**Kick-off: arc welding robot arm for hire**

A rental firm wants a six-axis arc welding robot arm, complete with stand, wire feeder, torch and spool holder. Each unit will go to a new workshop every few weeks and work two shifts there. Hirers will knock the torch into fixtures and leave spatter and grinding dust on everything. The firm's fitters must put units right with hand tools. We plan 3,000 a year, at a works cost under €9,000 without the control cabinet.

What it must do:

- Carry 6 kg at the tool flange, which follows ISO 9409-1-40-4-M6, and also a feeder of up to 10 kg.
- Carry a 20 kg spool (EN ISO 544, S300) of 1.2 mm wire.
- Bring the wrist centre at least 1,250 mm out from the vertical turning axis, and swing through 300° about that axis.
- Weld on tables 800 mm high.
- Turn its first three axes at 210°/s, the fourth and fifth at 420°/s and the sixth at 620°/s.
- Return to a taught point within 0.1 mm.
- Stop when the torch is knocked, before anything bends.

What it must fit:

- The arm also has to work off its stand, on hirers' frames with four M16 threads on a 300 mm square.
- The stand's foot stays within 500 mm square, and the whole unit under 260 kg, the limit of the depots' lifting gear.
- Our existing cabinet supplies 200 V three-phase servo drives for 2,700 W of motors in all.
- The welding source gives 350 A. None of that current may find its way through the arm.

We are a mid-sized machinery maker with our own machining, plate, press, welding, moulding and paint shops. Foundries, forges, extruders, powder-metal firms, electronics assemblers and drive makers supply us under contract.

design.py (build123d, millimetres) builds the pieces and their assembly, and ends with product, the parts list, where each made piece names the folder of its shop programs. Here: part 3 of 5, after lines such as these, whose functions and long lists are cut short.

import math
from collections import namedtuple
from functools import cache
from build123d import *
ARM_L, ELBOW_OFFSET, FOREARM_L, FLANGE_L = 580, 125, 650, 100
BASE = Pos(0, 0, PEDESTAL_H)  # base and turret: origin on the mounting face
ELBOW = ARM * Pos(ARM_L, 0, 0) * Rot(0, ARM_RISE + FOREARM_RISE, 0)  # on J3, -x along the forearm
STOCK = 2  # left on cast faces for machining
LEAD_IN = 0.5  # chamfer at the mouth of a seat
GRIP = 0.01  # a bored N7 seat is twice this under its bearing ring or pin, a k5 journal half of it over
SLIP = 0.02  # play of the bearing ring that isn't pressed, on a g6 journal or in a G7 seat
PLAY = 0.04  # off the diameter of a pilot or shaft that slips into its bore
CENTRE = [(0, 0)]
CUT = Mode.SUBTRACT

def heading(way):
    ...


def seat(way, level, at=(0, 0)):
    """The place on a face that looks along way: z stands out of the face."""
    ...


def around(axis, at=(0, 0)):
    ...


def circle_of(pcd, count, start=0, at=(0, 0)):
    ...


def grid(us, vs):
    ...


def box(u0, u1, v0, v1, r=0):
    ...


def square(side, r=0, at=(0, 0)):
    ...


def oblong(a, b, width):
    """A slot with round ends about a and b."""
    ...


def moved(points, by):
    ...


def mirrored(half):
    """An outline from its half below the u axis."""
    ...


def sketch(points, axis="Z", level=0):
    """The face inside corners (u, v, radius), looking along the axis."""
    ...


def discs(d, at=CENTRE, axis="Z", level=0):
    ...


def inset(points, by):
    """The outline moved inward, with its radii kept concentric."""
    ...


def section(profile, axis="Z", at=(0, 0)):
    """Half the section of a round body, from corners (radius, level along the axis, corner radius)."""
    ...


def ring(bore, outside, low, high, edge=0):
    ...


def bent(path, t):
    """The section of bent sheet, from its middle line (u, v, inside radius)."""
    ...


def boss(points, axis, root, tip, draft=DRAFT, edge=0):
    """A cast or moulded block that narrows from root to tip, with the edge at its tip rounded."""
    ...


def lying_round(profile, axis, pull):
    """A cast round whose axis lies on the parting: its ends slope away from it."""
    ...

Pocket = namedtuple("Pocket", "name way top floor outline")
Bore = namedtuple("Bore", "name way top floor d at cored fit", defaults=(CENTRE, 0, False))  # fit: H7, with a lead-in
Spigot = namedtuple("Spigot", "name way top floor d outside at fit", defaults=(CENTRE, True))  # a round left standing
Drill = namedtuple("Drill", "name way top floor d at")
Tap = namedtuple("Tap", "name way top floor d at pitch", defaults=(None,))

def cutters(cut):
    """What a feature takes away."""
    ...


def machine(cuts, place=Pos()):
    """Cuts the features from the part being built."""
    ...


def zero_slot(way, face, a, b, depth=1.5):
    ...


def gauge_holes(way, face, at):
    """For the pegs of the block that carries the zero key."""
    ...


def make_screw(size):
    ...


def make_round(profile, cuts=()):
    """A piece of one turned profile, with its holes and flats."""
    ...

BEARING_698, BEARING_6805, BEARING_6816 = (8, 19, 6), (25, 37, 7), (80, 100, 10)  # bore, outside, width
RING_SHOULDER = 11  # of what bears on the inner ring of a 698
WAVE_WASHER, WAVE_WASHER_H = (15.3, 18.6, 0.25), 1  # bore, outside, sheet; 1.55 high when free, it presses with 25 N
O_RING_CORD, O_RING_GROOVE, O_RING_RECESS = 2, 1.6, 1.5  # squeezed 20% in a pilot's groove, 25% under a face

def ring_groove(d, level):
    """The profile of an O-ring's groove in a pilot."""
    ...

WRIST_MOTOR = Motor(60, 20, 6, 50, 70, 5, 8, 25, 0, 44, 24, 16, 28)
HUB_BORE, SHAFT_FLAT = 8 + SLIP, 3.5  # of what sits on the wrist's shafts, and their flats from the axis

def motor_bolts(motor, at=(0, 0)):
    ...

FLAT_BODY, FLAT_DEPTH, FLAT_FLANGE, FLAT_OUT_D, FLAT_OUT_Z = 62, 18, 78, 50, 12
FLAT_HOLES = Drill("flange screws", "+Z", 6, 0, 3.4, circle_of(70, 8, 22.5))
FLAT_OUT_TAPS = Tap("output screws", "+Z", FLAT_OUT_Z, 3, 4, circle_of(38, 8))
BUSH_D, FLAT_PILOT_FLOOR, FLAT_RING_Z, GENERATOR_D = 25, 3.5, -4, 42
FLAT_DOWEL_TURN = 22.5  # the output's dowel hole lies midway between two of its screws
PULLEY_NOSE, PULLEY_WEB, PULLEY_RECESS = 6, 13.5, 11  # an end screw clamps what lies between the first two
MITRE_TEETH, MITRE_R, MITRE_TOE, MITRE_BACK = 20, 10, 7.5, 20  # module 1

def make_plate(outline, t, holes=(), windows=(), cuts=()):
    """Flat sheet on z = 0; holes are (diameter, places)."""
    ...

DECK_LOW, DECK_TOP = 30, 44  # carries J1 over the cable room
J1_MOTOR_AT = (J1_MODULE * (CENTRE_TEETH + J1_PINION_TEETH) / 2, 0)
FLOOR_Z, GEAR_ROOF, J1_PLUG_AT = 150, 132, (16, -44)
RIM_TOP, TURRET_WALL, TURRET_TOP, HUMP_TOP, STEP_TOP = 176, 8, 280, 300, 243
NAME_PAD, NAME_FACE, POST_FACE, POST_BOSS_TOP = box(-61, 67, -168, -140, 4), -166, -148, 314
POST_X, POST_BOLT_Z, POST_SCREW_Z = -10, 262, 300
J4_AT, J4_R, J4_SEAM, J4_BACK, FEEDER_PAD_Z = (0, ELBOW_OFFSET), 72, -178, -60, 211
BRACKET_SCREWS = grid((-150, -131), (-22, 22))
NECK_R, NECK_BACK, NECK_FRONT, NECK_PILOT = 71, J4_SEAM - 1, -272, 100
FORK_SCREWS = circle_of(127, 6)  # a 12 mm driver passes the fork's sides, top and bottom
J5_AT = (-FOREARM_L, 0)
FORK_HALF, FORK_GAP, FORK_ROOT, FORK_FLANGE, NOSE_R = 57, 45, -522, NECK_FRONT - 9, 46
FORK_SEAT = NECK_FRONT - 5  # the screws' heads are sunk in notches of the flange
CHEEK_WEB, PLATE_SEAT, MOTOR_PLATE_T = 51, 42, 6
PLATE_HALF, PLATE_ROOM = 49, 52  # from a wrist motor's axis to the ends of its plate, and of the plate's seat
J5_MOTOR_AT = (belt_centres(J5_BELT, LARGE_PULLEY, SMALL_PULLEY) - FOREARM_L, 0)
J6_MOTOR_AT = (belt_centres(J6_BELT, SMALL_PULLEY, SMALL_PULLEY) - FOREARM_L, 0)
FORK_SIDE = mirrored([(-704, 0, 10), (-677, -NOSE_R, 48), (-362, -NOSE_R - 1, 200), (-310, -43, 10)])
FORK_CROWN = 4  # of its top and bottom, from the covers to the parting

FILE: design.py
THROAT = [(0, NECK_FRONT + 8), (NECK_R - 2, NECK_FRONT + 5), (NECK_R - 2, FORK_FLANGE - 0.5, 1.5), (53, FORK_FLANGE - 1.3, 3.5), (49, -302, 30), (48, -330), (0, -332)]
COVER_SCREWS = [*grid((-320,), (-37, 37)), *grid((-428, -579, -623), (-40, 40)), (-695, 0)]
PLATE_SCREWS = grid((-41, 41), (-20, 20))


def cheek_cuts(way, motor):
    """One side of the fork: the seats of its cover, bush and motor plate."""
    out = heading(way).Y
    return [
        Pocket("cover seat", way, out * (FORK_HALF + STOCK), out * FORK_HALF, box(-725, -296, -66, 66, 21)),
        Bore("bush flange seat", way, out * FORK_HALF, out * CHEEK_WEB, 50, [J5_AT]),
        Pocket("motor plate seat", way, out * FORK_HALF, out * PLATE_SEAT, moved(box(-PLATE_ROOM, PLATE_ROOM, -34, 34, 7), motor)),
        Pocket("motor window", way, out * PLATE_SEAT, out * 29, moved(box(-34, 34, -32, 32, 7), motor)),
        Tap("motor plate screws", way, out * PLATE_SEAT, out * (PLATE_SEAT - 13), 4, moved(PLATE_SCREWS, motor)),
        Tap("cover screws", way, out * FORK_HALF, out * (FORK_HALF - 8), 4, COVER_SCREWS),
    ]

FORK_CUTS = [
    *cheek_cuts("+Y", J5_MOTOR_AT),
    Bore("J5 bush seat", "+Y", CHEEK_WEB, FORK_GAP - 3, BUSH_D, [J5_AT], fit=True),
    Drill("J5 output screws", "+Y", CHEEK_WEB, FORK_GAP - 3, 4.5, moved(FLAT_OUT_TAPS.at, J5_AT)),
    *cheek_cuts("-Y", J6_MOTOR_AT),
    Bore("J6 bush seat", "-Y", -CHEEK_WEB, 3 - FORK_GAP, BUSH_D, [J5_AT], fit=True),
    Tap("J6 bush screws", "-Y", -CHEEK_WEB, 4 - FORK_GAP, 4, moved(FLAT_OUT_TAPS.at, J5_AT)),
    zero_slot("-Y", -FORK_HALF, (-708, 0), (-701.5, 0), depth=7),
    Pocket("inner cheek faces", "+Z", 52, -1, box(-730, -596, -FORK_GAP, FORK_GAP, 11)),
    Pocket("inner cheek faces", "-Z", -52, 0, box(-730, -596, -FORK_GAP, FORK_GAP, 11)),
    Bore("pilot end", "+X", NECK_FRONT + 8, NECK_FRONT + 4, 2 * NECK_R + 6, cored=70),
    Spigot("flange face and pilot", "+X", NECK_FRONT + 4, NECK_FRONT, NECK_PILOT - PLAY, 2 * NECK_R + 6),
    Drill("flange screws", "+X", NECK_FRONT, FORK_FLANGE - 2, 5.5, FORK_SCREWS),
    *[Pocket("flange screw seats", way, out * NECK_R, out * 58.5, box(FORK_FLANGE - 6, FORK_SEAT, -8, 8, 3.5)) for way, out in (("+Y", 1), ("-Y", -1))],
    *[Pocket("flange screw seats", way, out * NECK_R, out * 50, box(FORK_FLANGE - 6, FORK_SEAT, y - 8, y + 8, 3.5)) for way, out in (("+Z", 1), ("-Z", -1)) for y, _ in FORK_SCREWS[1:3]],
]


@cache
def fork_skin():
    with BuildPart() as skin:
        for side in (1, -1):
            loft([sketch(inset(FORK_SIDE, -FORK_CROWN), "Y"), sketch(FORK_SIDE, "Y", side * (FORK_HALF + STOCK))], ruled=True)
        revolve(section(THROAT, "X"), Axis.X)
    return skin.part


@cache
def fork_gap():
    with BuildPart() as gap:
        extrude(sketch(box(-740, FORK_ROOT, STOCK - FORK_GAP, FORK_GAP - STOCK, 30)), 60, both=True)
        extrude(sketch(box(-612, FORK_ROOT + 2, -FORK_GAP - 1, FORK_GAP + 1, 16)), 60, both=True)
    return gap.part


@cache
def fork_room():
    with BuildPart() as room:
        extrude(sketch(box(-48, 48, -41, 41, 10), "X", FORK_ROOT + 20), -FORK_ROOT - 350)
        fillet(room.faces().filter_by(Axis.X).edges(), 2.5)
        for side, motor in ((1, J5_MOTOR_AT), (-1, J6_MOTOR_AT)):  # ledges under the motor plates
            for end in (1, -1):
                reach = PLATE_HALF if end == side else PLATE_ROOM  # the seat runs out past the ledge that stands free
                extrude(sketch(moved(box(end * 32, end * reach, -45, 45), motor), "Y", side * 32), side * 20, mode=CUT)
            extrude(sketch(moved(box(-31, 31, -29, 29, 8), motor), "Y"), side * 80)  # the motor's window, and the core's print
        extrude(discs(76, CENTRE, "X", -340), 90)
    return room.part


def make_forearm_fork():
    with BuildPart() as fork:
        add(fork_skin())
        add(fork_gap(), mode=CUT)
        add(fork_room(), mode=CUT)
        machine(FORK_CUTS)
    return fork.part


BELT_COVER_WALL, BELT_COVER_H = 2.5, 15
BELT_COVER_CROWN = mirrored([(-686, -34, 33), (-326, -33, 12)])


def belt_cover_skin():
    with BuildPart() as skin:
        add(boss(inset(FORK_SIDE, 0.5), "Z", 0, 3, draft=1))
        add(boss(BELT_COVER_CROWN, "Z", 1, BELT_COVER_H, draft=20, edge=6))
        fillet(skin.faces().filter_by(Plane.XY).sort_by(Axis.Z)[1].inner_wires()[0].edges(), 2)
    return skin.part


def belt_cover_room():
    return boss(inset(BELT_COVER_CROWN, BELT_COVER_WALL), "Z", 0, BELT_COVER_H - BELT_COVER_WALL, draft=20, edge=3.5)


BELT_COVER_CUTS = [Drill("screw holes", "+Z", 3, -1, 4.5, COVER_SCREWS)]


def make_belt_cover():
    with BuildPart() as cover:
        add(belt_cover_skin())
        add(belt_cover_room(), mode=CUT)
        machine(BELT_COVER_CUTS)
    return cover.part


MOTOR_PLATE_TAPS = [Tap("motor screws", "+Z", MOTOR_PLATE_T, -2, WRIST_MOTOR.screw, motor_bolts(WRIST_MOTOR))]


def make_motor_plate(tapped=True):
    """Its slots let the motor draw the belt tight"""
    slots = [box(u - 4, u + 4, v - 2.25, v + 2.25, 2.25) for u, v in PLATE_SCREWS]
    return make_plate(box(-PLATE_HALF, PLATE_HALF, -32, 32, 6), MOTOR_PLATE_T, [(WRIST_MOTOR.pilot + 0.3, CENTRE)], slots, MOTOR_PLATE_TAPS * tapped)


# ---------------------------------------------------------------- wrist
WRIST_R, WRIST_HALF, WRIST_BARREL_R, TOOL_FLANGE_T = 44, FORK_GAP - 1, 42, 10
J5_SEAT, J6_SEAT = FORK_GAP - FLAT_OUT_Z, TOOL_FLANGE_T + FLAT_OUT_Z - FLANGE_L
WRIST_LUG, WRIST_LUG_END, WRIST_LUG_SEAT, WRIST_LUG_SCREW = box(-39, -14, -47, -22, 2), -36, -37.5, [(-30, -40)]  # its screw blanks the thread for the user's cable clamp
WRIST_CUTS = [
    Bore("reducer side", "+Y", WRIST_HALF + 4, WRIST_HALF, 2 * WRIST_R + 6, cored=50),
    Bore("J5 flange room", "+Y", WRIST_HALF, J5_SEAT, FLAT_FLANGE + 2, cored=50),
    Bore("J5 pilot", "+Y", J5_SEAT, J5_SEAT - FLAT_DEPTH - 1, FLAT_BODY, cored=36, fit=True),
    Tap("J5 reducer screws", "+Y", J5_SEAT, J5_SEAT - 8, 3, FLAT_HOLES.at),
    Bore("bearing side", "-Y", -WRIST_HALF - 4, -WRIST_HALF, 2 * WRIST_R + 6, cored=20),
    Bore("bearing seat", "-Y", -WRIST_HALF, BEARING_6805[2] - WRIST_HALF, BEARING_6805[1] - 2 * GRIP, cored=20, fit=True),
    Bore("way for the mitre gear", "-Y", BEARING_6805[2] - WRIST_HALF, -28, 32, cored=20),
    Pocket("index mark", "-Y", -WRIST_BARREL_R, 1.5 - WRIST_BARREL_R, box(-18, 18, J6_SEAT - 14, -47, 6.2)),
    zero_slot("-Y", 1.5 - WRIST_BARREL_R, (0, -59), (0, -51)),  # for J5, with the fork's nose
    zero_slot("-Y", 1.5 - WRIST_BARREL_R, (0, J6_SEAT - 6), (0, J6_SEAT + 7)),  # for J6, with ring and flange
    gauge_holes("-Y", 1.5 - WRIST_BARREL_R, grid((-6, 6), (-55, J6_SEAT + 5))),
    Bore("lug screw seat", "-Y", WRIST_LUG_SEAT - STOCK, WRIST_LUG_SEAT, 8, WRIST_LUG_SCREW),
    Tap("lug screw", "-Y", WRIST_LUG_SEAT, WRIST_LUG_SEAT + 7.5, 4, WRIST_LUG_SCREW),
    Bore("barrel end", "-Z", J6_SEAT - 4, J6_SEAT, 2 * WRIST_R + 6, cored=36),
    Bore("J6 pilot", "-Z", J6_SEAT, J6_SEAT + FLAT_DEPTH + 1, FLAT_BODY, cored=36, fit=True),
    Bore("bush flange seat", "-Z", J6_SEAT + FLAT_DEPTH, -CHEEK_WEB, 50),
    Bore("bush seat", "-Z", -CHEEK_WEB, -26, BUSH_D, fit=True),
    Bore("way for the second mitre gear", "-Z", -26, -15, 23, cored=18),
    Tap("J6 reducer screws", "-Z", J6_SEAT, J6_SEAT + 9, 3, FLAT_HOLES.at),
    Tap("bush screws", "-Z", -CHEEK_WEB, 7.5 - CHEEK_WEB, 4, FLAT_OUT_TAPS.at),
]
WRIST_PORTS = [Tap("grease ports", "-X", -r, -31, 10, [(0, z)], 1) for r, z in ((WRIST_R, 0), (WRIST_BARREL_R, -48))]  # of the J5 and the J6 room


@cache
def wrist_skin():
    with BuildPart() as skin:
        add(lying_round(ring(0, 2 * WRIST_R, -WRIST_HALF - 3, WRIST_HALF + 3), "Y", "X"))
        add(lying_round(ring(0, 2 * WRIST_BARREL_R, J6_SEAT - 3, 0), "Z", "X"))
        add(boss(WRIST_LUG, "X", 0, WRIST_LUG_END, edge=1))
    return skin.part


@cache
def wrist_room():
    """The mitre gears' grease room, with the core's three prints."""
    with BuildPart() as room:
        revolve(section([(0, -71), (12, -70), (12, -32, 2), (33, -32, 6), (33, 12, 3), (28, 12, 1.5), (28, 70), (0, 72)], "Y"), Axis.Y)
        revolve(section([(0, -106), (27, -104), (27, -65, 2), (34, -65, 3), (34, -42, 4), (24.5, -42, 4), (24, -54, 2), (10, -54, 2), (10, -10), (0, -10)]))
    return room.part


def make_wrist_body():
    with BuildPart() as body:
        add(wrist_skin())
        add(wrist_room(), mode=CUT)
        machine(WRIST_CUTS + WRIST_PORTS)
    return body.part


# Bushes and shafts are measured from the wrist's centre
# Each shaft has a bearing at either end of its bush. The inner one locates it, and a wave washer behind the other takes out the play.
# The mitre gears' bearings stand 30 apart: they see 1.5 times the tooth force and 1.3 times the belt's 85 N, 135 N at rated torque and 200 at the peak.
SHIM_T = 1  # behind each mitre gear, chosen in steps of 0.05 to set the mesh
GEAR_BEARING, J5_BEARING, END_BEARING = MITRE_BACK + SHIM_T, 39, CHEEK_WEB  # where each begins
BUSH_FACE, BUSH_NOSE, BUSH_WAY = CHEEK_WEB + 2, END_BEARING + BEARING_698[2], 15
BUSH_IN, BUSH_OUT = (BEARING_698[1] + SLIP) / 2, (BUSH_D - SLIP) / 2
JOURNAL_D, SHAFT_COLLAR = BEARING_698[0] + GRIP / 2, 10


def bush_profile(end, bearing):
    nose, spring_seat, shoulder = BUSH_NOSE + LEAD_IN, END_BEARING - WAVE_WASHER_H, bearing + BEARING_698[2]
    outside = [(BUSH_OUT, end, -LEAD_IN), (BUSH_OUT, CHEEK_WEB), (23.5, CHEEK_WEB), (23.5, BUSH_FACE, -0.3), (12, BUSH_FACE), (12, nose, -0.3)]
    return [(BUSH_IN, end, -LEAD_IN), *outside, (BUSH_IN, nose, -LEAD_IN), (BUSH_IN, spring_seat), (BUSH_WAY / 2, spring_seat), (BUSH_WAY / 2, shoulder), (BUSH_IN, shoulder)]


def shaft_profile(start, collar, end):
    r, rim = JOURNAL_D / 2, SHAFT_COLLAR / 2
    return [(0, start), (r, start, -0.3), (r, collar[0]), (rim, collar[0]), (rim, collar[1]), (r, collar[1]), (r, end, -0.3), (0, end)]


def end_taps(shaft):
    start, end = shaft[0][1], shaft[-1][1]
    return [Tap("end screw", "-Z", start, start + 10, 4, CENTRE), Tap("end screw", "+Z", end, end - 10, 4, CENTRE)]


BUSH, MITRE_BUSH = bush_profile(J5_BEARING - 1, J5_BEARING), bush_profile(GEAR_BEARING - LEAD_IN, GEAR_BEARING)
BUSH_CUTS = [Drill("screw holes", "+Z", BUSH_FACE, CHEEK_WEB - 0.5, 4.5, FLAT_OUT_TAPS.at)]
SHAFT_END, J5_SHAFT_END, J6_SHAFT_END = CHEEK_WEB + PULLEY_WEB - 0.5, J5_SEAT - FLAT_DEPTH + 1, -J6_SEAT - 1
MITRE_SHAFT, J6_SHAFT = (shaft_profile(MITRE_TOE + 1, (GEAR_BEARING + BEARING_698[2], END_BEARING), end) for end in (SHAFT_END, J6_SHAFT_END))
J5_SHAFT = shaft_profile(J5_SHAFT_END, (J5_SEAT, J5_BEARING), SHAFT_END)
# An end screw clamps each wave generator, mitre gear and pulley to its shaft's collar, through the shim, spacer and inner rings between them:
# at 4 kN it holds 2 N m by friction, twice J6's peak, and the flat is only a safeguard. The motors' pulleys have slit hubs, which hold 3 N m.
GENERATOR_SPACER, END_WASHER_T = ring(8.1, RING_SHOULDER, BUSH_NOSE, -J6_SEAT - FLAT_DEPTH), 1.6
BEARING_SPACER = ring(8.1, RING_SHOULDER, J5_BEARING + BEARING_698[2], END_BEARING)
DRIVE_FLAT = Pocket("drive flat", "+X", 5, SHAFT_FLAT, box(-9, 9, 58, SHAFT_END + 6, 3.5))
MITRE_SHAFT_CUTS = [DRIVE_FLAT, Pocket("gear flat", "+X", 5, SHAFT_FLAT, box(-9, 9, 2, 19, 3.5))]
J5_SHAFT_CUTS = [DRIVE_FLAT, Pocket("wave generator flat", "+X", 5, SHAFT_FLAT, box(-9, 9, 10, 25, 3.5))]
J6_SHAFT_CUTS = [DRIVE_FLAT._replace(outline=box(-9, 9, 58, J6_SHAFT_END + 6, 3.5)), MITRE_SHAFT_CUTS[1]]
RING_SCREW_Z, FLANGE_SEAL, SEAL_FLOOR = J6_SEAT - 9, (FLAT_OUT_D, 58, 4), J6_SEAT - 12.2
WRIST_RING = [(26, J6_SEAT - 13), (WRIST_R, J6_SEAT - 13, -1), (WRIST_R, J6_SEAT - 0.3, -LEAD_IN), (39.1, J6_SEAT - 0.3, -LEAD_IN), (39.1, J6_SEAT - 6), (31.5, J6_SEAT - 6),
              (31.5, SEAL_FLOOR + FLANGE_SEAL[2]), (FLANGE_SEAL[1] / 2, SEAL_FLOOR + FLANGE_SEAL[2], -LEAD_IN), (FLANGE_SEAL[1] / 2, SEAL_FLOOR), (26, SEAL_FLOOR)]
WRIST_RING_CUTS = [
    Bore("screw heads", "-Z", J6_SEAT - 13, RING_SCREW_Z, 6.5, FLAT_HOLES.at),
    Drill("screw holes", "-Z", RING_SCREW_Z, J6_SEAT - 5.5, 3.4, FLAT_HOLES.at),
    Pocket("index mark", "-Y", -WRIST_R, 1.5 - WRIST_R, box(-18, 18, J6_SEAT - 20, J6_SEAT + 7, 6.2)),
    zero_slot("-Y", 1.5 - WRIST_R, (0, J6_SEAT - 16), (0, J6_SEAT + 3)),
    gauge_holes("-Y", 1.5 - WRIST_R, grid((-6, 6), (RING_SCREW_Z,))),
]
# ISO 9409-1-40-4-M6: 50 h8 outside, 25 H7 recess, four M6 and a 6 mm dowel on a 40 circle
TOOL_SCREWS, TOOL_DOWEL = circle_of(40, 4, 45), [(0, 20)]
FLANGE_BACK, FLANGE_PILOT_END = TOOL_FLANGE_T - FLANGE_L, J6_SEAT - FLAT_PILOT_FLOOR - O_RING_RECESS
TOOL_FLANGE = [(0, -FLANGE_L), (25 - PLAY / 2, -FLANGE_L, -LEAD_IN), (25 - PLAY / 2, FLANGE_BACK), (BUSH_OUT, FLANGE_BACK), (BUSH_OUT, FLANGE_PILOT_END, -LEAD_IN), (0, FLANGE_PILOT_END)]
FLANGE_SCREWS, DOWEL_D, DOWEL_L = circle_of(38, 8, FLAT_DOWEL_TURN), 6, 24  # the dowel goes through the flange into the reducer's output
DIAMOND_L, DIAMOND_LAND, DIAMOND_ANGLE = 7, 1, 60  # there it is relieved as in DIN 6321 C: it clocks the flange, and the pilot alone centres it
TOOL_FLANGE_CUTS = [
    Bore("tool recess", "-Z", -FLANGE_L, 6 - FLANGE_L, 25, fit=True),
    Bore("room for the boring bar", "-Z", 6 - FLANGE_L, 7 - FLANGE_L, 7.3),
    Bore("screw heads", "-Z", -FLANGE_L, 5 - FLANGE_L, 7.3, FLANGE_SCREWS),
    Drill("screw holes", "-Z", 5 - FLANGE_L, FLANGE_BACK + 0.5, 4.5, FLANGE_SCREWS),
    Tap("tool screws", "-Z", -FLANGE_L, FLANGE_BACK + 2, 6, TOOL_SCREWS),
    Bore("dowel hole", "-Z", -FLANGE_L, FLANGE_BACK + 1, DOWEL_D - 2 * GRIP, TOOL_DOWEL, fit=True),
    zero_slot("-Z", -FLANGE_L, (0, -30), (0, -25), depth=7),
]
FLANGE_RELIEF = Drill("room for the wave generator's screw", "+Z", FLANGE_PILOT_END, FLANGE_PILOT_END - 1, 10, CENTRE)


def make_bearing_bush():
    return make_round(BUSH, BUSH_CUTS)


def make_mitre_bush():
    return make_round(MITRE_BUSH, BUSH_CUTS)


def make_mitre_shaft():
    return make_round(MITRE_SHAFT, MITRE_SHAFT_CUTS + end_taps(MITRE_SHAFT))


def make_j5_shaft():
    return make_round(J5_SHAFT, J5_SHAFT_CUTS + end_taps(J5_SHAFT))


def make_j6_shaft():
    return make_round(J6_SHAFT, J6_SHAFT_CUTS + end_taps(J6_SHAFT))


def make_bearing_spacer():
    return make_round(BEARING_SPACER)


def make_generator_spacer():
    return make_round(GENERATOR_SPACER)


def make_wrist_ring():
    return make_round(WRIST_RING, WRIST_RING_CUTS)


def make_tool_flange():
    return make_round(TOOL_FLANGE, [*TOOL_FLANGE_CUTS, FLANGE_RELIEF])


def make_tool_dowel():
    """A diamond pin; its two lands lie along x, square to the line from the flange's axis."""
    shank, r, slope = DOWEL_L - DIAMOND_L, (DOWEL_D - SLIP) / 2, math.tan(math.radians(DIAMOND_ANGLE / 2))
    half_width = math.sqrt(r**2 - (DIAMOND_LAND / 2) ** 2) * slope + DIAMOND_LAND / 2
    with BuildPart() as pin:
        revolve(section([(0, 0), (DOWEL_D / 2, 0, -LEAD_IN), (DOWEL_D / 2, shank), (r, shank), (r, DOWEL_L, -LEAD_IN), (0, DOWEL_L)]))
        with BuildSketch(Plane.XY.offset(shank)):
            Circle(DOWEL_D)
            Polygon((half_width / slope, 0), (0, half_width), (-half_width / slope, 0), (0, -half_width), mode=CUT)
        extrude(amount=DIAMOND_L, mode=CUT)
    return pin.part


# ---------------------------------------------------------------- torch, measured from the wrist's centre
MOUNT_LOW, MOUNT_ARM_TOP, TONGUE_Z, BRACKET_HALF = -128, -114, -121, 15
MOUNT_R, MOUNT_ARM, TONGUE_SLOT = 33, box(-62, 0, -21, 21, 4), box(-75, -39, -BRACKET_HALF - 0.05, BRACKET_HALF + 0.05, 3.5)
TONGUE_SCREWS = grid((-50,), (-7, 7))
MOUNT_CUTS = [
    Spigot("face and pilot", "+Z", 4 - FLANGE_L, -FLANGE_L, 25 - PLAY, 2 * MOUNT_R + 6),
    Pocket("slot for the bracket", "+Z", MOUNT_ARM_TOP, TONGUE_Z, TONGUE_SLOT),
    Bore("dowel hole", "+Z", -FLANGE_L, -FLANGE_L - 10, DOWEL_D, TOOL_DOWEL, fit=True),
    Drill("flange screws", "-Z", MOUNT_LOW, 0.5 - FLANGE_L, 6.6, TOOL_SCREWS),
    Drill("bracket screws", "-Z", MOUNT_LOW, TONGUE_Z + 0.5, 6.6, TONGUE_SCREWS),
]
HOLDER_SEAT, BRACKET_X, HOLDER_X, TORCH_X = -88, -96, -121, -152
BRACKET = [(-43, TONGUE_Z), (-43, -112, 2), (BRACKET_X, -112, 3), (BRACKET_X, -213, 2), (-85, -213, 3), (-77, -200, 4), (-80, -172, 30), (-79, -143, 14), (-68.5, -133, 4), (-68.5, TONGUE_Z, 6.2)]
HOLDER_SCREWS, SENSOR_SCREWS = grid((0,), (-162, -186)), grid((-11, 11), (-150, -174))
# Two dowels at each face of the holder place the contact tip within 0.3 and take the knocks. They end blind in the laminate;
# the bracket's are pressed into it, and the sensor's are pushed in by hand and shut in between two reamed holes
HOLDER_DOWEL_D, HOLDER_DOWEL_IN, INSERT_L = 4, 8, 12
BRACKET_DOWELS = Bore("dowel holes", "-X", BRACKET_X, BRACKET_X + HOLDER_DOWEL_IN, HOLDER_DOWEL_D - 2 * GRIP, [(0, -149), (10, -190)], fit=True)
SENSOR_DOWELS = Bore("dowel holes", "+X", HOLDER_X - TORCH_X, HOLDER_X - TORCH_X - HOLDER_DOWEL_IN, HOLDER_DOWEL_D, [(11, -162), (-11, -185)], fit=True)
INSERT_THREADS = [Tap("insert", "+Z", 0, -INSERT_L, d, CENTRE) for d in (6, 10)]
BRACKET_CUTS = [
    BRACKET_DOWELS,
    Tap("mount screws", "+Z", -112, TONGUE_Z - 2, 6, TONGUE_SCREWS),
    Bore("screw heads", "+X", -76, HOLDER_SEAT, 11, HOLDER_SCREWS),
    Drill("holder screws", "+X", HOLDER_SEAT, BRACKET_X - 0.5, 6.6, HOLDER_SCREWS),
]
HOLDER_SIDE = [(18, -196, 4), (18, -185, 6.5), (22, -179, 2), (22, -158, 2), (18, -152, 6.5), (18, -142, 4)]
HOLDER = HOLDER_SIDE + [(-y, z, r) for y, z, r in HOLDER_SIDE[::-1]]
HOLDER_CUTS = [
    Bore("screw heads", "+X", BRACKET_X, HOLDER_X + 12, 9.5, SENSOR_SCREWS),
    Drill("sensor screws", "+X", HOLDER_X + 12, HOLDER_X - 0.5, 5.5, SENSOR_SCREWS),
    Tap("thread inserts", "+X", BRACKET_X, BRACKET_X - INSERT_L - 2.5, INSERT_THREADS[1].d, HOLDER_SCREWS),
    Bore("bracket dowels", "+X", BRACKET_X, BRACKET_X - HOLDER_DOWEL_IN - 1, HOLDER_DOWEL_D, BRACKET_DOWELS.at, fit=True),
    Bore("sensor dowels", "-X", HOLDER_X, HOLDER_X + HOLDER_DOWEL_IN + 1, HOLDER_DOWEL_D, SENSOR_DOWELS.at, fit=True),
]
SENSOR_TOP, BOOT_TOP, BOOT_LOW, CLAMP_LOW = -137, -197, -268, -300
SENSOR_TAPS = Tap("holder screws", "+X", HOLDER_X - TORCH_X, HOLDER_X - TORCH_X - 9, 5, SENSOR_SCREWS)
CABLE_THREAD = Tap("power cable", "+Z", SENSOR_TOP, SENSOR_TOP - 12, 14, CENTRE, 1)
# The live core runs through the sensor in an insulating bush. Its slit collar is screwed shut on the neck's shank, brass on brass, and a key clocks the shank.
SHANK_D, SHANK_TOP, SHANK_NOSE_D, SHANK_NOSE, SHANK_RING_Z, CORE_D, SOCKET_D, SENSOR_BORE = 19, -272, 14, -262, -267, 20, 36, 26
CLAMP_SLIT, CLAMP_SEAT, CROSS_SLIT_Z, NECK_KEY, KEY_FLOOR = 1.5, -5, -283, 4, -7.5
CLAMP_TAP = Tap("clamp screw", "-Y", CLAMP_SLIT / 2, 15, 4, [(13.5, -290.5)])
TORCH_D, JACKET_WALL, TORCH_TOP, TORCH_STRAIGHT, TORCH_R, TORCH_BEND, TORCH_END = 20, 1, -284, 46, 110, 40, 48
CONDUCTOR_D, CONDUCTOR_WALL = 16, 3  # 2.9 A/mm2 at 350 A
COLLAR_D, COLLAR_L, COLLAR_BORE = 24, 6, TORCH_D - 0.1  # pressed onto the jacket's ends
JACKET_TOP, JACKET_END = CLAMP_LOW - COLLAR_L / 2, COLLAR_L / 2  # halfway through each collar
NECK_COLLAR = [(COLLAR_BORE / 2, 0), (COLLAR_D / 2, 0, -LEAD_IN), (COLLAR_D / 2, COLLAR_L, -LEAD_IN), (COLLAR_BORE / 2, COLLAR_L, -0.3)]
NECK_SHANK = [(CONDUCTOR_D / 2 + 0.05, CLAMP_LOW, -0.3), ((SHANK_D - PLAY) / 2, CLAMP_LOW), ((SHANK_D - PLAY) / 2, SHANK_TOP, -LEAD_IN), ((SHANK_NOSE_D - PLAY) / 2, SHANK_TOP),
              ((SHANK_NOSE_D - PLAY) / 2, SHANK_NOSE, -LEAD_IN), (3, SHANK_NOSE), (3, TORCH_TOP), (CONDUCTOR_D / 2 + 0.05, TORCH_TOP)]
SHANK_CUTS = [Pocket("keyway", "-X", -SHANK_D / 2, KEY_FLOOR, oblong((0, SHANK_TOP - 7), (0, SHANK_TOP + 1), NECK_KEY))]
TORCH_TAP = Tap("tip holder", "-Z", 0, 17, 12, CENTRE)
TIP_TAP = Tap("contact tip", "-Z", -58, -49, 6, CENTRE)
GAS_WAY = Drill("gas way round the liner", "+Z", 14, -46, 6, CENTRE)
WIRE_LINER_D, WIRE_LINER_BORE, TIP_BACK, NUT_TOP = 4, 1.8, -51, -114  # for 1.2 mm wire
GAS_HOLES = Drill("gas holes", "+X", 5, -5.5, 2.5, [(0, -44)])
HOLDER_SLEEVE = ring(CONDUCTOR_D + 0.1, 21, -27, 0)
TIP_HOLDER = [(2.5, 14), (6, 14, -1.1), (6, 3), (4.7, 3), (4.7, 0), (CONDUCTOR_D / 2, 0), (CONDUCTOR_D / 2, -27), (6.2, -27), (6.2, -29), (7, -29), (7, -38, -0.8), (5, -38), (5, -58, -LEAD_IN), (2.5, -58)]
HOLDER_SPANNER = 14  # across the flats by which the tip holder is tightened, before its sleeve goes on
HOLDER_FLATS = [Pocket("spanner flat", way, out * CONDUCTOR_D / 2, out * HOLDER_SPANNER / 2, box(-11, 11, -22, -12, 3.5)) for way, out in (("+X", 1), ("-X", -1))]
HOLDER_THREADS = [Tap("to the neck", "+Z", 14, 3, TORCH_TAP.d, CENTRE), Tap("to the insulator", "-Z", -38, -29, 14, CENTRE, 1)]
INSULATOR_THREAD = Tap("nozzle", "+Z", -45, -54, 18, CENTRE, 1)
NOZZLE_TAP = INSULATOR_THREAD._replace(floor=-56)
NOZZLE = [(8.5, -45), (10.5, -45, -0.3), (10.5, -72), (8.5, -90, -LEAD_IN), (7, -90), (7, -88), (8.5, -72)]
TIP_END = -93
TORCH_END_PLACE = Pos(TORCH_R, 0, TORCH_TOP - TORCH_STRAIGHT) * Rot(0, -TORCH_BEND, 0) * Pos(-TORCH_R, 0, -TORCH_END)


def make_tool_mount():
    with BuildPart() as mount:
        extrude(discs(2 * MOUNT_R, level=MOUNT_LOW), 4 - FLANGE_L - MOUNT_LOW)
        extrude(sketch(MOUNT_ARM, "Z", MOUNT_LOW), MOUNT_ARM_TOP - MOUNT_LOW)
        fillet(mount.edges().filter_by(Axis.Z).filter_by_position(Axis.X, -MOUNT_R, -20), 8)
        machine(MOUNT_CUTS)
    return mount.part


def make_torch_bracket():
    with BuildPart() as bracket:
        extrude(sketch(BRACKET, "Y"), BRACKET_HALF, both=True)
        machine(BRACKET_CUTS)
    return bracket.part


def make_sensor_holder():
    """A second barrier between the welding circuit and the robot."""
    with BuildPart() as holder:
        extrude(sketch(HOLDER, "X", HOLDER_X), BRACKET_X - HOLDER_X)
        machine(HOLDER_CUTS)
    return holder.part


def make_sensor_body():
    """Spring, ball seat and limit switch are inside."""
    with BuildPart() as body:
        revolve(section([(SENSOR_BORE / 2, BOOT_TOP), (28, BOOT_TOP), (28, SENSOR_TOP - 3, 2), (24, SENSOR_TOP - 3), (24, SENSOR_TOP), (SENSOR_BORE / 2, SENSOR_TOP)]))
        extrude(sketch(box(-17, 17, -190, -143, 3), "X", 15), HOLDER_X - TORCH_X - 15)
        extrude(sketch(box(2, 22, -186, -150, 3), "Y", -15), -17)  # cover of the switch
        extrude(discs(6, circle_of(40, 4, 45), "Z", SENSOR_TOP), 3)
        machine([SENSOR_TAPS, SENSOR_DOWELS])
    return body.part


def make_sensor_boot():
    with BuildPart() as boot:
        revolve(section([(SENSOR_BORE / 2, BOOT_TOP), (35, BOOT_TOP, 3), (35, -223, 3), (31, -226), (31, -236), (35, -239, 3), (35, -257, 4), (24, BOOT_LOW), (SENSOR_BORE / 2, BOOT_LOW)]))
        add(Rot(0, 0, 22) * boss(box(-10, 10, -214, BOOT_TOP - 1, 3), "Y", -30, -38, draft=8, edge=1.5))
    return boot.part


CORE_OUTSIDE = [(CORE_D / 2, SENSOR_TOP), (CORE_D / 2, BOOT_LOW - 2, -3), (SOCKET_D / 2, BOOT_LOW - 2), (SOCKET_D / 2, CLAMP_LOW + 2)]


def make_sensor_clamp():
    """The dead shell round the collar, with a seam over the collar's cross slit."""
    with BuildPart() as shell:
        revolve(section(ring(SOCKET_D + 3, 42, CLAMP_LOW, BOOT_LOW, -LEAD_IN)))
        revolve(section(ring(41, 42, CROSS_SLIT_Z, CROSS_SLIT_Z + 1)), mode=CUT)
        machine([Bore("way to the screw", "-Y", -22, CLAMP_SEAT, 10, CLAMP_TAP.at)])
    return shell.part


def make_sensor_bush():
    outside = [(SOCKET_D / 2 + 1.5, CLAMP_LOW), (SOCKET_D / 2 + 1.5, BOOT_LOW), (SENSOR_BORE / 2, BOOT_LOW), (SENSOR_BORE / 2, SENSOR_TOP)]
    return make_round([*CORE_OUTSIDE, (SHANK_D / 2 + 0.5, CLAMP_LOW + 2), (SHANK_D / 2 + 0.5, CLAMP_LOW), *outside], [Bore("way to the screw", "-Y", -22, CLAMP_SEAT, 7.5, CLAMP_TAP.at)])


def make_sensor_core():
    """A slit runs along the collar, and one across it frees its two jaws."""
    with BuildPart() as core:
        revolve(section([*CORE_OUTSIDE, (SHANK_D / 2, CLAMP_LOW + 2, -LEAD_IN), (SHANK_D / 2, SHANK_TOP), (SHANK_NOSE_D / 2, SHANK_TOP, -LEAD_IN), (SHANK_NOSE_D / 2, SHANK_NOSE + 1), (3, SHANK_NOSE + 1), (3, SENSOR_TOP)]))
        extrude(sketch(box(-11, KEY_FLOOR - 0.3, (SLIP - NECK_KEY) / 2, (NECK_KEY - SLIP) / 2), "Z", SHANK_TOP), -6)
        extrude(sketch(box(-15, 25, -CLAMP_SLIT / 2, CLAMP_SLIT / 2), "Z", CLAMP_LOW), CROSS_SLIT_Z - CLAMP_LOW, mode=CUT)
        extrude(sketch(box(-8, 25, -25, 25), "Z", CROSS_SLIT_Z), CLAMP_SLIT, mode=CUT)
        machine([CABLE_THREAD, Bore("screw seat", "-Y", -22, CLAMP_SEAT, 7.5, CLAMP_TAP.at), Bore("screw hole", "-Y", CLAMP_SEAT, 0, 4.5, CLAMP_TAP.at), CLAMP_TAP])
    return core.part


def make_swan_tube(outside, bore, top, end):
    """A tube along the torch's bent axis, from the level top to the level end at the tip."""
    tube, knee = discs(outside)[0] - discs(bore)[0], TORCH_TOP - TORCH_STRAIGHT
    with BuildPart() as swan:
        extrude(Pos(0, 0, knee) * tube, top - knee)
        revolve(Pos(0, 0, knee) * tube, around("-Y", (TORCH_R, knee)), TORCH_BEND)
        extrude(TORCH_END_PLACE * Pos(0, 0, end) * tube, TORCH_END - end)
    return swan.part


def make_torch_neck():
    """The live inner tube."""
    with BuildPart() as neck:
        add(make_swan_tube(CONDUCTOR_D, CONDUCTOR_D - 2 * CONDUCTOR_WALL, TORCH_TOP, 0))
        extrude(TORCH_END_PLACE * discs(TORCH_TAP.d)[0], TORCH_TAP.floor, mode=CUT)
    return neck.part


def make_neck_sleeve():
    return make_swan_tube(TORCH_D - 2 * JACKET_WALL - 0.1, CONDUCTOR_D + 0.1, CLAMP_LOW, 0)


def make_neck_jacket():
    return make_swan_tube(TORCH_D, TORCH_D - 2 * JACKET_WALL, JACKET_TOP, JACKET_END)


def make_neck_collar():
    return make_round(NECK_COLLAR)


def make_neck_shank(milled=True):
    with BuildPart() as shank:
        revolve(section(NECK_SHANK))
        revolve(section(ring_groove(SHANK_NOSE_D, SHANK_RING_Z)), mode=CUT)
        machine(SHANK_CUTS * milled)
    return shank.part


def make_wire_liner():
    """It leads the wire from the cable's own liner to the contact tip."""
    return make_swan_tube(WIRE_LINER_D, WIRE_LINER_BORE, NUT_TOP, TIP_BACK)


def make_holder_sleeve():
    return make_round(HOLDER_SLEEVE)


def make_tip_holder():
    return make_round(TIP_HOLDER, [TIP_TAP, GAS_WAY, GAS_HOLES, *HOLDER_FLATS])


def make_nozzle_insulator():
    return make_round([(7, -27), (10.5, -27), (10.5, -45), (9, -45), (9, -54), (7, -54)])


def make_nozzle():
    return make_round(NOZZLE, [NOZZLE_TAP])


def make_contact_tip():
    return make_round([(0.7, TIP_BACK), (3, TIP_BACK), (3, -58), (4, -58), (4, TIP_END + 8), (2.5, TIP_END), (0.7, TIP_END)])


SLEEVE_R, SLEEVE_END, POWER_CABLE_D = 18, 60, 20
COUPLER_R, COUPLER_Z, SLEEVE_TIES = 5, (-80, -4), (-74, -30)  # the sensor lead's connector, tied to the sleeve


def make_cable_nut():
    with BuildPart() as nut:
        revolve(section([(3, SENSOR_TOP - 10), (7, SENSOR_TOP - 10), (7, SENSOR_TOP), (10, SENSOR_TOP), (10, NUT_TOP), (3, NUT_TOP)]))
        extrude(sketch(circle_of(26, 6), "Z", SENSOR_TOP + 4) - discs(8, level=SENSOR_TOP + 4)[0], 13)
    return nut.part


def make_cable_sleeve():
    return make_round([(0, NUT_TOP), (SLEEVE_R, NUT_TOP, 5), (SLEEVE_R, -26), (15.5, SLEEVE_END - 18), (11.5, SLEEVE_END), (0, SLEEVE_END)])


def make_sleeve_tie():
    """Round the sleeve, and round the coupler that lies beside it toward -x."""
    lean = math.asin((SLEEVE_R - COUPLER_R) / (SLEEVE_R + COUPLER_R))
    with BuildPart() as tie:
        for strap, mode in ((1, Mode.ADD), (0, CUT)):
            r = SLEEVE_R + strap
            extrude(discs(2 * r), 2, both=True, mode=mode)
            extrude(sketch(mirrored([(-r / math.sin(lean), 0, COUPLER_R + strap), (-r * math.sin(lean), -r * math.cos(lean))])), 2, both=True, mode=mode)
        extrude(sketch(box(SLEEVE_R + 0.5, SLEEVE_R + 4.5, -3, 3, 0.5)), 3, both=True)
    return tie.part


# ---------------------------------------------------------------- wire feeder, measured from the front edge of its tray
TRAY_AT, TRAY_SLOPE = (-89, 240), 9
TRAY_ON_ELBOW = Pos(TRAY_AT[0], 0, TRAY_AT[1]) * Rot(0, TRAY_SLOPE, 0)
TRAY = ELBOW * TRAY_ON_ELBOW
TRAY_L, TRAY_T, FEEDER_BRACKET_T, FEEDER_BRACKET_HALF, INSULATOR_T = 290, 3, 8, 35, 20
HOOK_T, HOOK_HALF, HOOK_R, HOOK_ROOT, HOOK_END, HOOK_TIP = 5, 20, 30, 243, 404, 356
TRAY_CORNER, TRAY_PATH = 10, [(62, -TRAY_T / 2), (-86.5, -TRAY_T / 2, 3), (-86.5, -25)]
TRAY_SCREWS, HOOK_SCREWS, VALVE_SCREWS, FEEDER_SCREWS = grid((45, 130), (-24, 24)), grid((255, 278), (0,)), grid((25, 45), (-58,)), grid((50, 134, 220), (50,))
TRAY_FLANGE_HOLES, TRAY_LEAD_HOLE = grid((46, 115, 185, 256), (-15,)), box(78, 176, -68, -42, 12)
HOOK_Z = -TRAY_T - HOOK_T / 2
HOOK_PATH = [(HOOK_ROOT, HOOK_Z), (HOOK_END, HOOK_Z, HOOK_R - HOOK_T / 2), (HOOK_END, HOOK_Z - 2 * HOOK_R, HOOK_R - HOOK_T / 2), (HOOK_TIP, HOOK_Z - 2 * HOOK_R)]
HOOK_TAPS = Tap("tray screws", "+Z", -TRAY_T, -TRAY_T - HOOK_T - 2, 5, HOOK_SCREWS)
FEEDER_BRACKET_TAPS = Tap("tray screws", "+Z", -TRAY_T, -TRAY_T - FEEDER_BRACKET_T - 2, 6, TRAY_SCREWS)
FEEDER_BRACKET_HOLES = Drill("elbow screws", "+Z", FEEDER_PAD_Z + FEEDER_BRACKET_T, FEEDER_PAD_Z - 1, 9, BRACKET_SCREWS)
UNDER_TRAY = [(TRAY_ON_ELBOW * Pos(u, 0, -TRAY_T - FEEDER_BRACKET_T / 2)).position for u in (12, 150)]
FEEDER_BRACKET_PATH = [(-163, FEEDER_PAD_Z + FEEDER_BRACKET_T / 2), (-112, FEEDER_PAD_Z + FEEDER_BRACKET_T / 2, 8), (UNDER_TRAY[0].X, UNDER_TRAY[0].Z, 8), (UNDER_TRAY[1].X, UNDER_TRAY[1].Z)]
INSULATOR, INSULATOR_SEAT = box(28, 240, -34, 60, 4), 8  # the feeder is live: the tray screws' heads stay 4 under it, and its own screws end blind
INSULATOR_CUTS = [Bore("screw heads", "+Z", INSULATOR_T, INSULATOR_SEAT, 13, TRAY_SCREWS), Drill("tray screws", "+Z", INSULATOR_SEAT, -0.5, 6.6, TRAY_SCREWS), Tap("feeder screws", "+Z", INSULATOR_T, 5.4, 6, FEEDER_SCREWS)]
WIRE_AT, ROLL_X, ROLL_R = (12, 121), 140, 20
ROLL_AT, PRESSURE_ROLL_AT = (ROLL_X, WIRE_AT[1] - ROLL_R), (ROLL_X, WIRE_AT[1] + ROLL_R)
FRAME_FRONT, FRAME_BACK, FRAME_Y = 30, 238, -10
FEED_MOTOR = Plane((110, -48, 135), z_dir=(-math.cos(math.radians(10)), 0, math.sin(math.radians(10))), x_dir=(0, 1, 0)).location

# The power cable's pin lies 30 deep in a slit brass clamp, which a step and four screws hold on the feeder's metal frame
# A drag of 50 N on the cable presses it with 5 MPa, and the clamp holds 29 N m of twist.
POWER_PIN_D, OUTLET_BACK, OUTLET_STEP, OUTLET_TOP, OUTLET_FOOT, OUTLET_PAD_Y, OUTLET_FOOT_Y = 16, 60, 107, 134, 76, 2, 12
OUTLET_CLAMP_TAPS = Tap("clamp screws", "+Z", WIRE_AT[1] - CLAMP_SLIT / 2, OUTLET_STEP, 6, grid((37.5, 52.5), (28,)))
OUTLET_TAPS = Tap("outlet screws", "+Y", OUTLET_PAD_Y, FRAME_Y + 1, 5, grid((37, 53), (83, 98)))
VALVE_AT, VALVE_TAPS = (35, -58), Tap("tray screws", "-Z", 0, 8, 4, VALVE_SCREWS)
INLET_THREAD = Tap("inlet", "+X", FRAME_BACK, FRAME_BACK - 12, 12, [WIRE_AT], 1)
GUIDE_BLOCK_TAPS = Tap("frame screws", "-Y", FRAME_Y + 8, FRAME_Y + 19, 5, [(196, 42), (226, 42), (196, 84), (226, 138)])
GEARBOX_TAPS = Tap("frame screws", "+Y", FRAME_Y, FRAME_Y - 11, 5, [(124, 70), (162, 70)])
FEED_MOTOR_TAPS = Tap("motor screws", "+Z", 4, -7, 5, [(0, -42), (0, 42)])
GEARBOX, GEARBOX_SEAM = [(104, 52, 38), (182, 52, 38), (182, 150, 30), (150, 172, 10), (114, 172, 4), (104, 110)], -62
HOOD_LUGS = circle_of(80, 3, 15)
NIPPLE_D, VALVE_NIPPLE, PIN_NIPPLE, PIN_NIPPLE_AT, FERRULE_D, FERRULE_L = 8, -42, -46, (-1, 0), 11, 18  # of the gas hose, and where each nipple ends
SENSE_SCREW = (4, -5)  # on the power pin, for the lead that senses the arc voltage
MOTOR_EARS = box(-7, 7, -48, 48, 6)
PLUG_FRONT, PLUG_SLEEVE_L = -158, 60
POWER_TAP = Tap("welding lead", "+Y", 26, 11.5, 10, [(4, 0)])


def make_feeder_tray():
    with BuildPart() as tray:
        extrude(sketch(bent(TRAY_PATH, TRAY_T), "X"), TRAY_L)
        extrude([*discs(6.6, TRAY_SCREWS), *discs(5.5, HOOK_SCREWS), *discs(4.5, VALVE_SCREWS), sketch(TRAY_LEAD_HOLE)], -TRAY_T, mode=CUT)
        extrude(discs(4.5, TRAY_FLANGE_HOLES, "Y"), -100, mode=CUT)
        chamfer(tray.edges().filter_by(Axis.Y).group_by(Axis.Z)[0], TRAY_CORNER)
    return tray.part


def make_feeder_bracket():
    with BuildPart() as bracket:
        extrude(sketch(bent(FEEDER_BRACKET_PATH, FEEDER_BRACKET_T), "Y"), FEEDER_BRACKET_HALF, both=True)
        machine([FEEDER_BRACKET_HOLES])
        add([TRAY_ON_ELBOW * hole for hole in cutters(FEEDER_BRACKET_TAPS)], mode=CUT)
    return bracket.part


def make_cable_hook():
    with BuildPart() as hook:
        extrude(sketch(bent(HOOK_PATH, HOOK_T), "Y"), HOOK_HALF, both=True)
        machine([HOOK_TAPS])
    return hook.part


def make_feeder_insulator():
    return make_plate(INSULATOR, INSULATOR_T, cuts=INSULATOR_CUTS)


def make_feeder_frame():
    with BuildPart() as frame:
        extrude(sketch([(FRAME_FRONT, INSULATOR_T), (FRAME_BACK, INSULATOR_T), (FRAME_BACK, 184, 4), (105, 188, 6), (FRAME_FRONT, 136, 6)], "Y", FRAME_Y), 8)
        extrude(sketch(box(FRAME_FRONT, FRAME_BACK, FRAME_Y, 58), "Z", INSULATOR_T), 7)
        extrude(sketch(box(FRAME_FRONT, OUTLET_BACK, OUTLET_FOOT, OUTLET_STEP), "Y", FRAME_Y), OUTLET_PAD_Y - FRAME_Y)
        extrude(discs(OUTLET_TAPS.d, OUTLET_TAPS.at, "Y", OUTLET_TAPS.floor), OUTLET_PAD_Y - OUTLET_TAPS.floor, mode=CUT)
        extrude(discs(6.6, FEEDER_SCREWS, "Z", INSULATOR_T), 7, mode=CUT)
        extrude(discs(5.5, GUIDE_BLOCK_TAPS.at + GEARBOX_TAPS.at, "Y", FRAME_Y), 8, mode=CUT)
        extrude(discs(12, [(210, 68)], "Y", FRAME_Y) + discs(12.1, [ROLL_AT], "Y", FRAME_Y), 8, mode=CUT)
    return frame.part


def make_feeder_outlet():
    frame, length = FRAME_Y + 8, OUTLET_BACK - FRAME_FRONT
    foot = [(OUTLET_PAD_Y, OUTLET_STEP), (OUTLET_PAD_Y, OUTLET_FOOT), (OUTLET_FOOT_Y, OUTLET_FOOT), (OUTLET_FOOT_Y, OUTLET_STEP, 3)]
    with BuildPart() as outlet:
        extrude(sketch([*foot, (36, OUTLET_STEP, 2), (36, OUTLET_TOP, 2), (frame, OUTLET_TOP), (frame, OUTLET_STEP)], "X", FRAME_FRONT), length)
        extrude(sketch(box(WIRE_AT[0], 40, OUTLET_CLAMP_TAPS.top, OUTLET_CLAMP_TAPS.top + CLAMP_SLIT), "X", FRAME_FRONT), length, mode=CUT)
        extrude(discs(5.5, OUTLET_TAPS.at, "Y", OUTLET_PAD_Y), OUTLET_FOOT_Y - OUTLET_PAD_Y, mode=CUT)
        machine([Bore("power pin", "-X", FRAME_FRONT, OUTLET_BACK, POWER_PIN_D, [WIRE_AT], fit=True), Bore("screw holes", "+Z", OUTLET_TOP, WIRE_AT[1], 6.6, OUTLET_CLAMP_TAPS.at), OUTLET_CLAMP_TAPS])
    return outlet.part


def make_feeder_guides():
    """Inlet and outlet blocks, and the pressure arm with its spring knobs."""
    with BuildPart() as guides:
        extrude(sketch([(OUTLET_BACK, 100, 3), (104, 100, 3), (116, WIRE_AT[1], 3), (104, 142), (112, 165), (168, 165), (176, 142), (164, WIRE_AT[1], 3), (176, 100, 3), (186, 100), (186, 32), (FRAME_BACK, 32), (FRAME_BACK, 178, 4), (100, 178, 8), (OUTLET_BACK, 153, 3)], "Y", FRAME_Y + 8), 42)
        extrude(sketch(box(126, 154, 130, 170, 8), "Y", 22), 10)
        extrude(discs(10, [PRESSURE_ROLL_AT], "Y", 22), -24)
        extrude(discs(16, [PRESSURE_ROLL_AT], "Y", FRAME_Y + 8), 4)
        for knob in ((69, 14), (205, 14)):
            revolve(section([(0, 150), (7, 150), (7, 186), (14, 186), (12.5, 214, 3), (0, 214)], "Z", knob), around("Z", knob))
        extrude(discs(2, [WIRE_AT], "X"), FRAME_BACK, mode=CUT)
        machine([INLET_THREAD, GUIDE_BLOCK_TAPS])
    return guides.part


def make_feeder_inlet():
    with BuildPart() as inlet:
        revolve(section([(1, -10), (6, -10), (6, 0), (8, 0), (8, 24), (10, 24), (10, 44), (8.5, 44), (8.5, 48), (10, 48), (10, 66, -1), (1, 66)]))
        extrude(sketch(circle_of(22, 6), "Z", 8) - discs(4, level=8)[0], 10)
    return inlet.part


def make_feeder_gearbox():
    with BuildPart() as gearbox:
        add(boss(GEARBOX, "Y", FRAME_Y, -74, edge=7))
        extrude(sketch(GEARBOX, "Y", GEARBOX_SEAM) - sketch(inset(GEARBOX, 2.2), "Y", GEARBOX_SEAM), 0.4, both=True, mode=CUT)  # seam of the lid
        for at in ((108, 88), (142, 168), (178, 140), (180, 100), (142, 54)):
            extrude(discs(13, [at], "Y", -40), -32)
            extrude(discs(7, [at], "Y", -72), -4)
        add(FEED_MOTOR * Solid.make_cylinder(37, 14, Plane.XY.offset(-10)))
        extrude(FEED_MOTOR * sketch(MOTOR_EARS, "Z", -10), 14)
        add([FEED_MOTOR * hole for hole in cutters(FEED_MOTOR_TAPS)], mode=CUT)
        machine([GEARBOX_TAPS])
        extrude(discs(12.1, [ROLL_AT], "Y", FRAME_Y), -31, mode=CUT)
        extrude(discs(40.1, [ROLL_AT], "Y", -29.95), -10.1, mode=CUT)
    return gearbox.part


def make_feeder_motor():
    with BuildPart() as motor:
        revolve(section([(0, 4), (35, 4), (35, 84), (37.5, 84), (37.5, 104), (34, 138, 20), (0, 138)]))
        extrude(sketch(MOTOR_EARS, "Z", 4), 8)
        extrude(discs(5.5, FEED_MOTOR_TAPS.at), 12, mode=CUT)
        extrude(discs(9, HOOD_LUGS, "Z", 86), 22)  # lugs of the encoder's hood
        add([Pos(*at, 108) * make_screw("ISO4762 M3x10") for at in HOOD_LUGS])
    return motor.part


def roll_profile(bore):
    """With the vee for 1.2 mm wire."""
    return [(bore / 2, -9.9), (ROLL_R, -9.9), (ROLL_R, -0.8), (ROLL_R - 0.8, 0), (ROLL_R, 0.8), (ROLL_R, 9.9), (bore / 2, 9.9)]


def make_feed_roll():
    with BuildPart() as roll:
        revolve(section(roll_profile(0)))
        revolve(section([(0, 0), (6, 0), (6, -42), (20, -42), (20, -52), (0, -52)]))
    return roll.part


def make_pressure_roll():
    return make_round(roll_profile(10.05))


def make_gas_valve():
    with BuildPart() as valve:
        extrude(sketch(moved(box(-22, 22, -15, 15, 3), VALVE_AT)), 24)
        extrude(sketch(square(40, 3, VALVE_AT), "Z", 24), 14)
        revolve(section([(0, VALVE_NIPPLE), (NIPPLE_D / 2, VALVE_NIPPLE), (NIPPLE_D / 2, -12), (7, -12), (7, 70), (0, 70)], "X", (VALVE_AT[1], 16)), around("X", (VALVE_AT[1], 16)))
        extrude(sketch(circle_of(20, 6, 0, (VALVE_AT[1], 16)), "X", -4), 12)
        machine([VALVE_TAPS])
    return valve.part


def make_valve_coil():
    return make_round([(0, 38), (19, 38), (19, 66, 3), (0, 66)])


def make_cable_plug():
    """The moulded shells over the feeder end of the power cable."""
    with BuildPart() as plug:
        revolve(section([(0, PLUG_FRONT), (17, PLUG_FRONT, 2), (23, PLUG_FRONT + 14, 8), (23, -112, 10), (21, -100, 10), (21, -26, 4), (16, -24), (16, -9, 2), (0, -9)], "X"), Axis.X)
        lugs = [(-134, 19), (-140, -19), (-36, 18), (-42, -18)]
        extrude(discs(11, lugs, "Y"), 11, both=True)
        extrude(discs(7, lugs, "Y", -8), -16, mode=CUT)
        extrude(discs(5.5, lugs, "Y", -8), -2.5)  # heads of the shells' screws
    return plug.part


def make_plug_sleeve():
    return make_round([(0, 0), (16, 0), (11.5, PLUG_SLEEVE_L), (0, PLUG_SLEEVE_L)])


def make_power_pin():
    r = (POWER_PIN_D - PLAY) / 2
    with BuildPart() as pin:
        extrude(sketch(square(24, 3), "X", -9), 26)
        revolve(section([(0, 17), (9, 17), (9, FRAME_FRONT), (r, FRAME_FRONT), (r, OUTLET_BACK - 0.5, -1), (0, OUTLET_BACK - 0.5)], "X"), Axis.X)
        extrude(discs(NIPPLE_D, [PIN_NIPPLE_AT]), PIN_NIPPLE)
        add(seat("-Y", -12, SENSE_SCREW) * make_screw("ISO7380 M4x6"))
        extrude(sketch(square(22, 3, POWER_TAP.at[0]), "Y"), POWER_TAP.top)
        machine([POWER_TAP])
    return pin.part


# ---------------------------------------------------------------- wire spool holder on the turret
POST_SIDE, POST_WALL, POST_LOW, POST_TOP = 50, 3, STEP_TOP + 4, 575
POST_AT, GUARD_Y, GUARD_T, STRAP_T = (POST_X, POST_FACE - POST_SIDE / 2), POST_FACE - POST_SIDE, 4, 4
SPOOL_AT, SPACER_D, SPACER_WALL, SPACER_L = (28, 530), 18, 2.5, POST_SIDE - POST_WALL + 1
POST_CUTS = [
    Drill("bolt holes", "-Y", GUARD_Y, POST_FACE + 1, 13, grid((POST_X,), (POST_BOLT_Z, POST_SCREW_Z))),
    Drill("way for the upper screw's head", "-Y", GUARD_Y, GUARD_Y + POST_WALL + 1, 20, [(POST_X, POST_SCREW_Z)]),
    Drill("way for the spacer", "-Y", GUARD_Y, GUARD_Y + POST_WALL + 1, SPACER_D + 0.5, [(POST_X, POST_BOLT_Z)]),
]
GUARD = [(-33, 600, 3), (-72, 559, 3), (-67, 526, 20), (-86, 484, 3), (-65, 453, 3), (-17, 460, 20), (32, 452, 20), (69, 429, 3), (86, 441, 10), (117, 445, 3), (150, 490, 110), (151, 560, 60), (141, 589, 3)]
STRAP_BEND = Plane((242, GUARD_Y, 644), x_dir=(math.cos(math.radians(48)), 0, math.sin(math.radians(48))), z_dir=(0, -1, 0)).location  # x square to its bend
STRAP_HALF, STRAP_TAB, STRAP_R = 43, 92, 4
STRAP_PATH = [(-10, -STRAP_T / 2), (-STRAP_T / 2, -STRAP_T / 2, STRAP_R), (-STRAP_T / 2, STRAP_TAB)]
STRAP_LEG = [(-STRAP_R - STRAP_T, -STRAP_HALF), (-STRAP_R - STRAP_T, STRAP_HALF), (-16, STRAP_HALF), (-186, 108, 3), (-212, 34, 3), (-16, -STRAP_HALF)]
GUIDE_AT, GUIDE_PLATE, GUIDE_PLATE_T = [(0, 56)], box(-38, 38, 22, 88, 3), 6


def make_spool_post():
    with BuildPart() as post:
        extrude(sketch(square(POST_SIDE, 2 * POST_WALL, POST_AT), "Z", POST_LOW), POST_TOP - POST_LOW)
        extrude(sketch(square(POST_SIDE - 2 * POST_WALL, POST_WALL, POST_AT), "Z", POST_LOW), POST_TOP - POST_LOW, mode=CUT)
        machine(POST_CUTS)
    return post.part


def make_post_spacer():
    """Through it the lower bolt clamps the inner wall of the post"""
    return make_round(ring(SPACER_D - 2 * SPACER_WALL, SPACER_D, 0, SPACER_L))


def make_spool_guard():
    return make_plate(GUARD, GUARD_T, [(11, [SPOOL_AT])])


def make_guide_strap():
    with BuildPart() as strap:
        extrude(sketch(STRAP_LEG), -STRAP_T)
        extrude(sketch(bent(STRAP_PATH, STRAP_T), "Y"), STRAP_HALF, both=True)
        extrude(discs(13, GUIDE_AT, "X"), -STRAP_T, mode=CUT)
    return strap.part


def make_guide_plate(tapped=True):
    return make_plate(GUIDE_PLATE, GUIDE_PLATE_T, cuts=[GUIDE_TAP] * tapped)


GUIDE_TAP = Tap("wire guide", "+Z", GUIDE_PLATE_T, -4, 12, GUIDE_AT)
GUIDE_THREAD = Tap("shank", "+Z", 0, -26, 12, CENTRE)
HUB_FACE, HUB_L, DRIVE_PIN = 14, 118, (0, -44.5)  # EN ISO 544 S300: bore 50.5, 103 wide, pin hole 44.5 off centre
KNOB_H = 18
SPOOL_TAP, KNOB_THREAD = Tap("axle screw", "-Z", 0, 24, 10, CENTRE), Tap("knob", "+Z", HUB_L, HUB_L - 20, 16, CENTRE)


def make_wire_guide():
    return make_round([(2, GUIDE_THREAD.floor), (6, GUIDE_THREAD.floor, -1), (6, 0), (26, 0), (26, 6, 2), (18, 6), (16, 3), (8, 3), (6, 7), (2, 7)])


def spindle_profile(play=0):
    return [(0, 0), (22 + play, 0), (22 + play, 6), (15 + play, 6), (15 + play, 70), (19 + play, 70), (19 + play, 86 + play), (0, 86 + play)]


def make_spool_spindle():
    return make_round(spindle_profile(), [SPOOL_TAP])


def make_spool_hub():
    """It turns with the spool and the knob, against the spindle's drag brake."""
    with BuildPart() as hub:
        revolve(section([(0, 2), (53, 2), (53, 9, 3), (35, 9), (35, HUB_FACE, 2), (25, HUB_FACE), (25, HUB_L, -1), (0, HUB_L)]))
        revolve(section([(0, 4), (4.5, 4), (4.5, HUB_FACE + 12, -1), (0, HUB_FACE + 12)], "Z", DRIVE_PIN), around("Z", DRIVE_PIN))
        revolve(section(spindle_profile(0.15)), mode=CUT)
        machine([KNOB_THREAD])
    return hub.part


def make_spool_knob():
    """Its face is sunk between the rim and the round cap."""
    star = [(*p, r) for pair in zip(circle_of(80, 6), circle_of(54, 6, 30)) for p, r in zip(pair, (5, 18))]
    with BuildPart() as knob:
        extrude(sketch(star, "Z", HUB_L), KNOB_H)
        fillet(knob.faces().sort_by(Axis.Z)[-1].edges(), 1)
        extrude(sketch(inset(star, 2), "Z", HUB_L + KNOB_H) - discs(30, level=HUB_L + KNOB_H)[0], 6, both=True, mode=CUT)
        extrude(discs(KNOB_THREAD.d, level=HUB_L), -16)
    return knob.part


# ---------------------------------------------------------------- places
def seats(frame, way, level, at):
    return [frame * seat(way, level, p) for p in at]


def upright(y):
    """Stands a flat piece, drawn in x and z, with its underside at y and its top toward -y."""
    return seat("-Y", y)


def motor_parts(place, motor):
    """The places of a motor's brake and encoder."""
    return place * Pos(0, 0, -motor.stator), place * Pos(0, 0, -motor.stator - motor.brake)


FLIP = Rot(180, 0, 0)
J1_UNIT = BASE * Pos(0, 0, DECK_TOP)
J1_DRIVE = BASE * seat("-Z", FLOOR_Z, J1_MOTOR_AT)
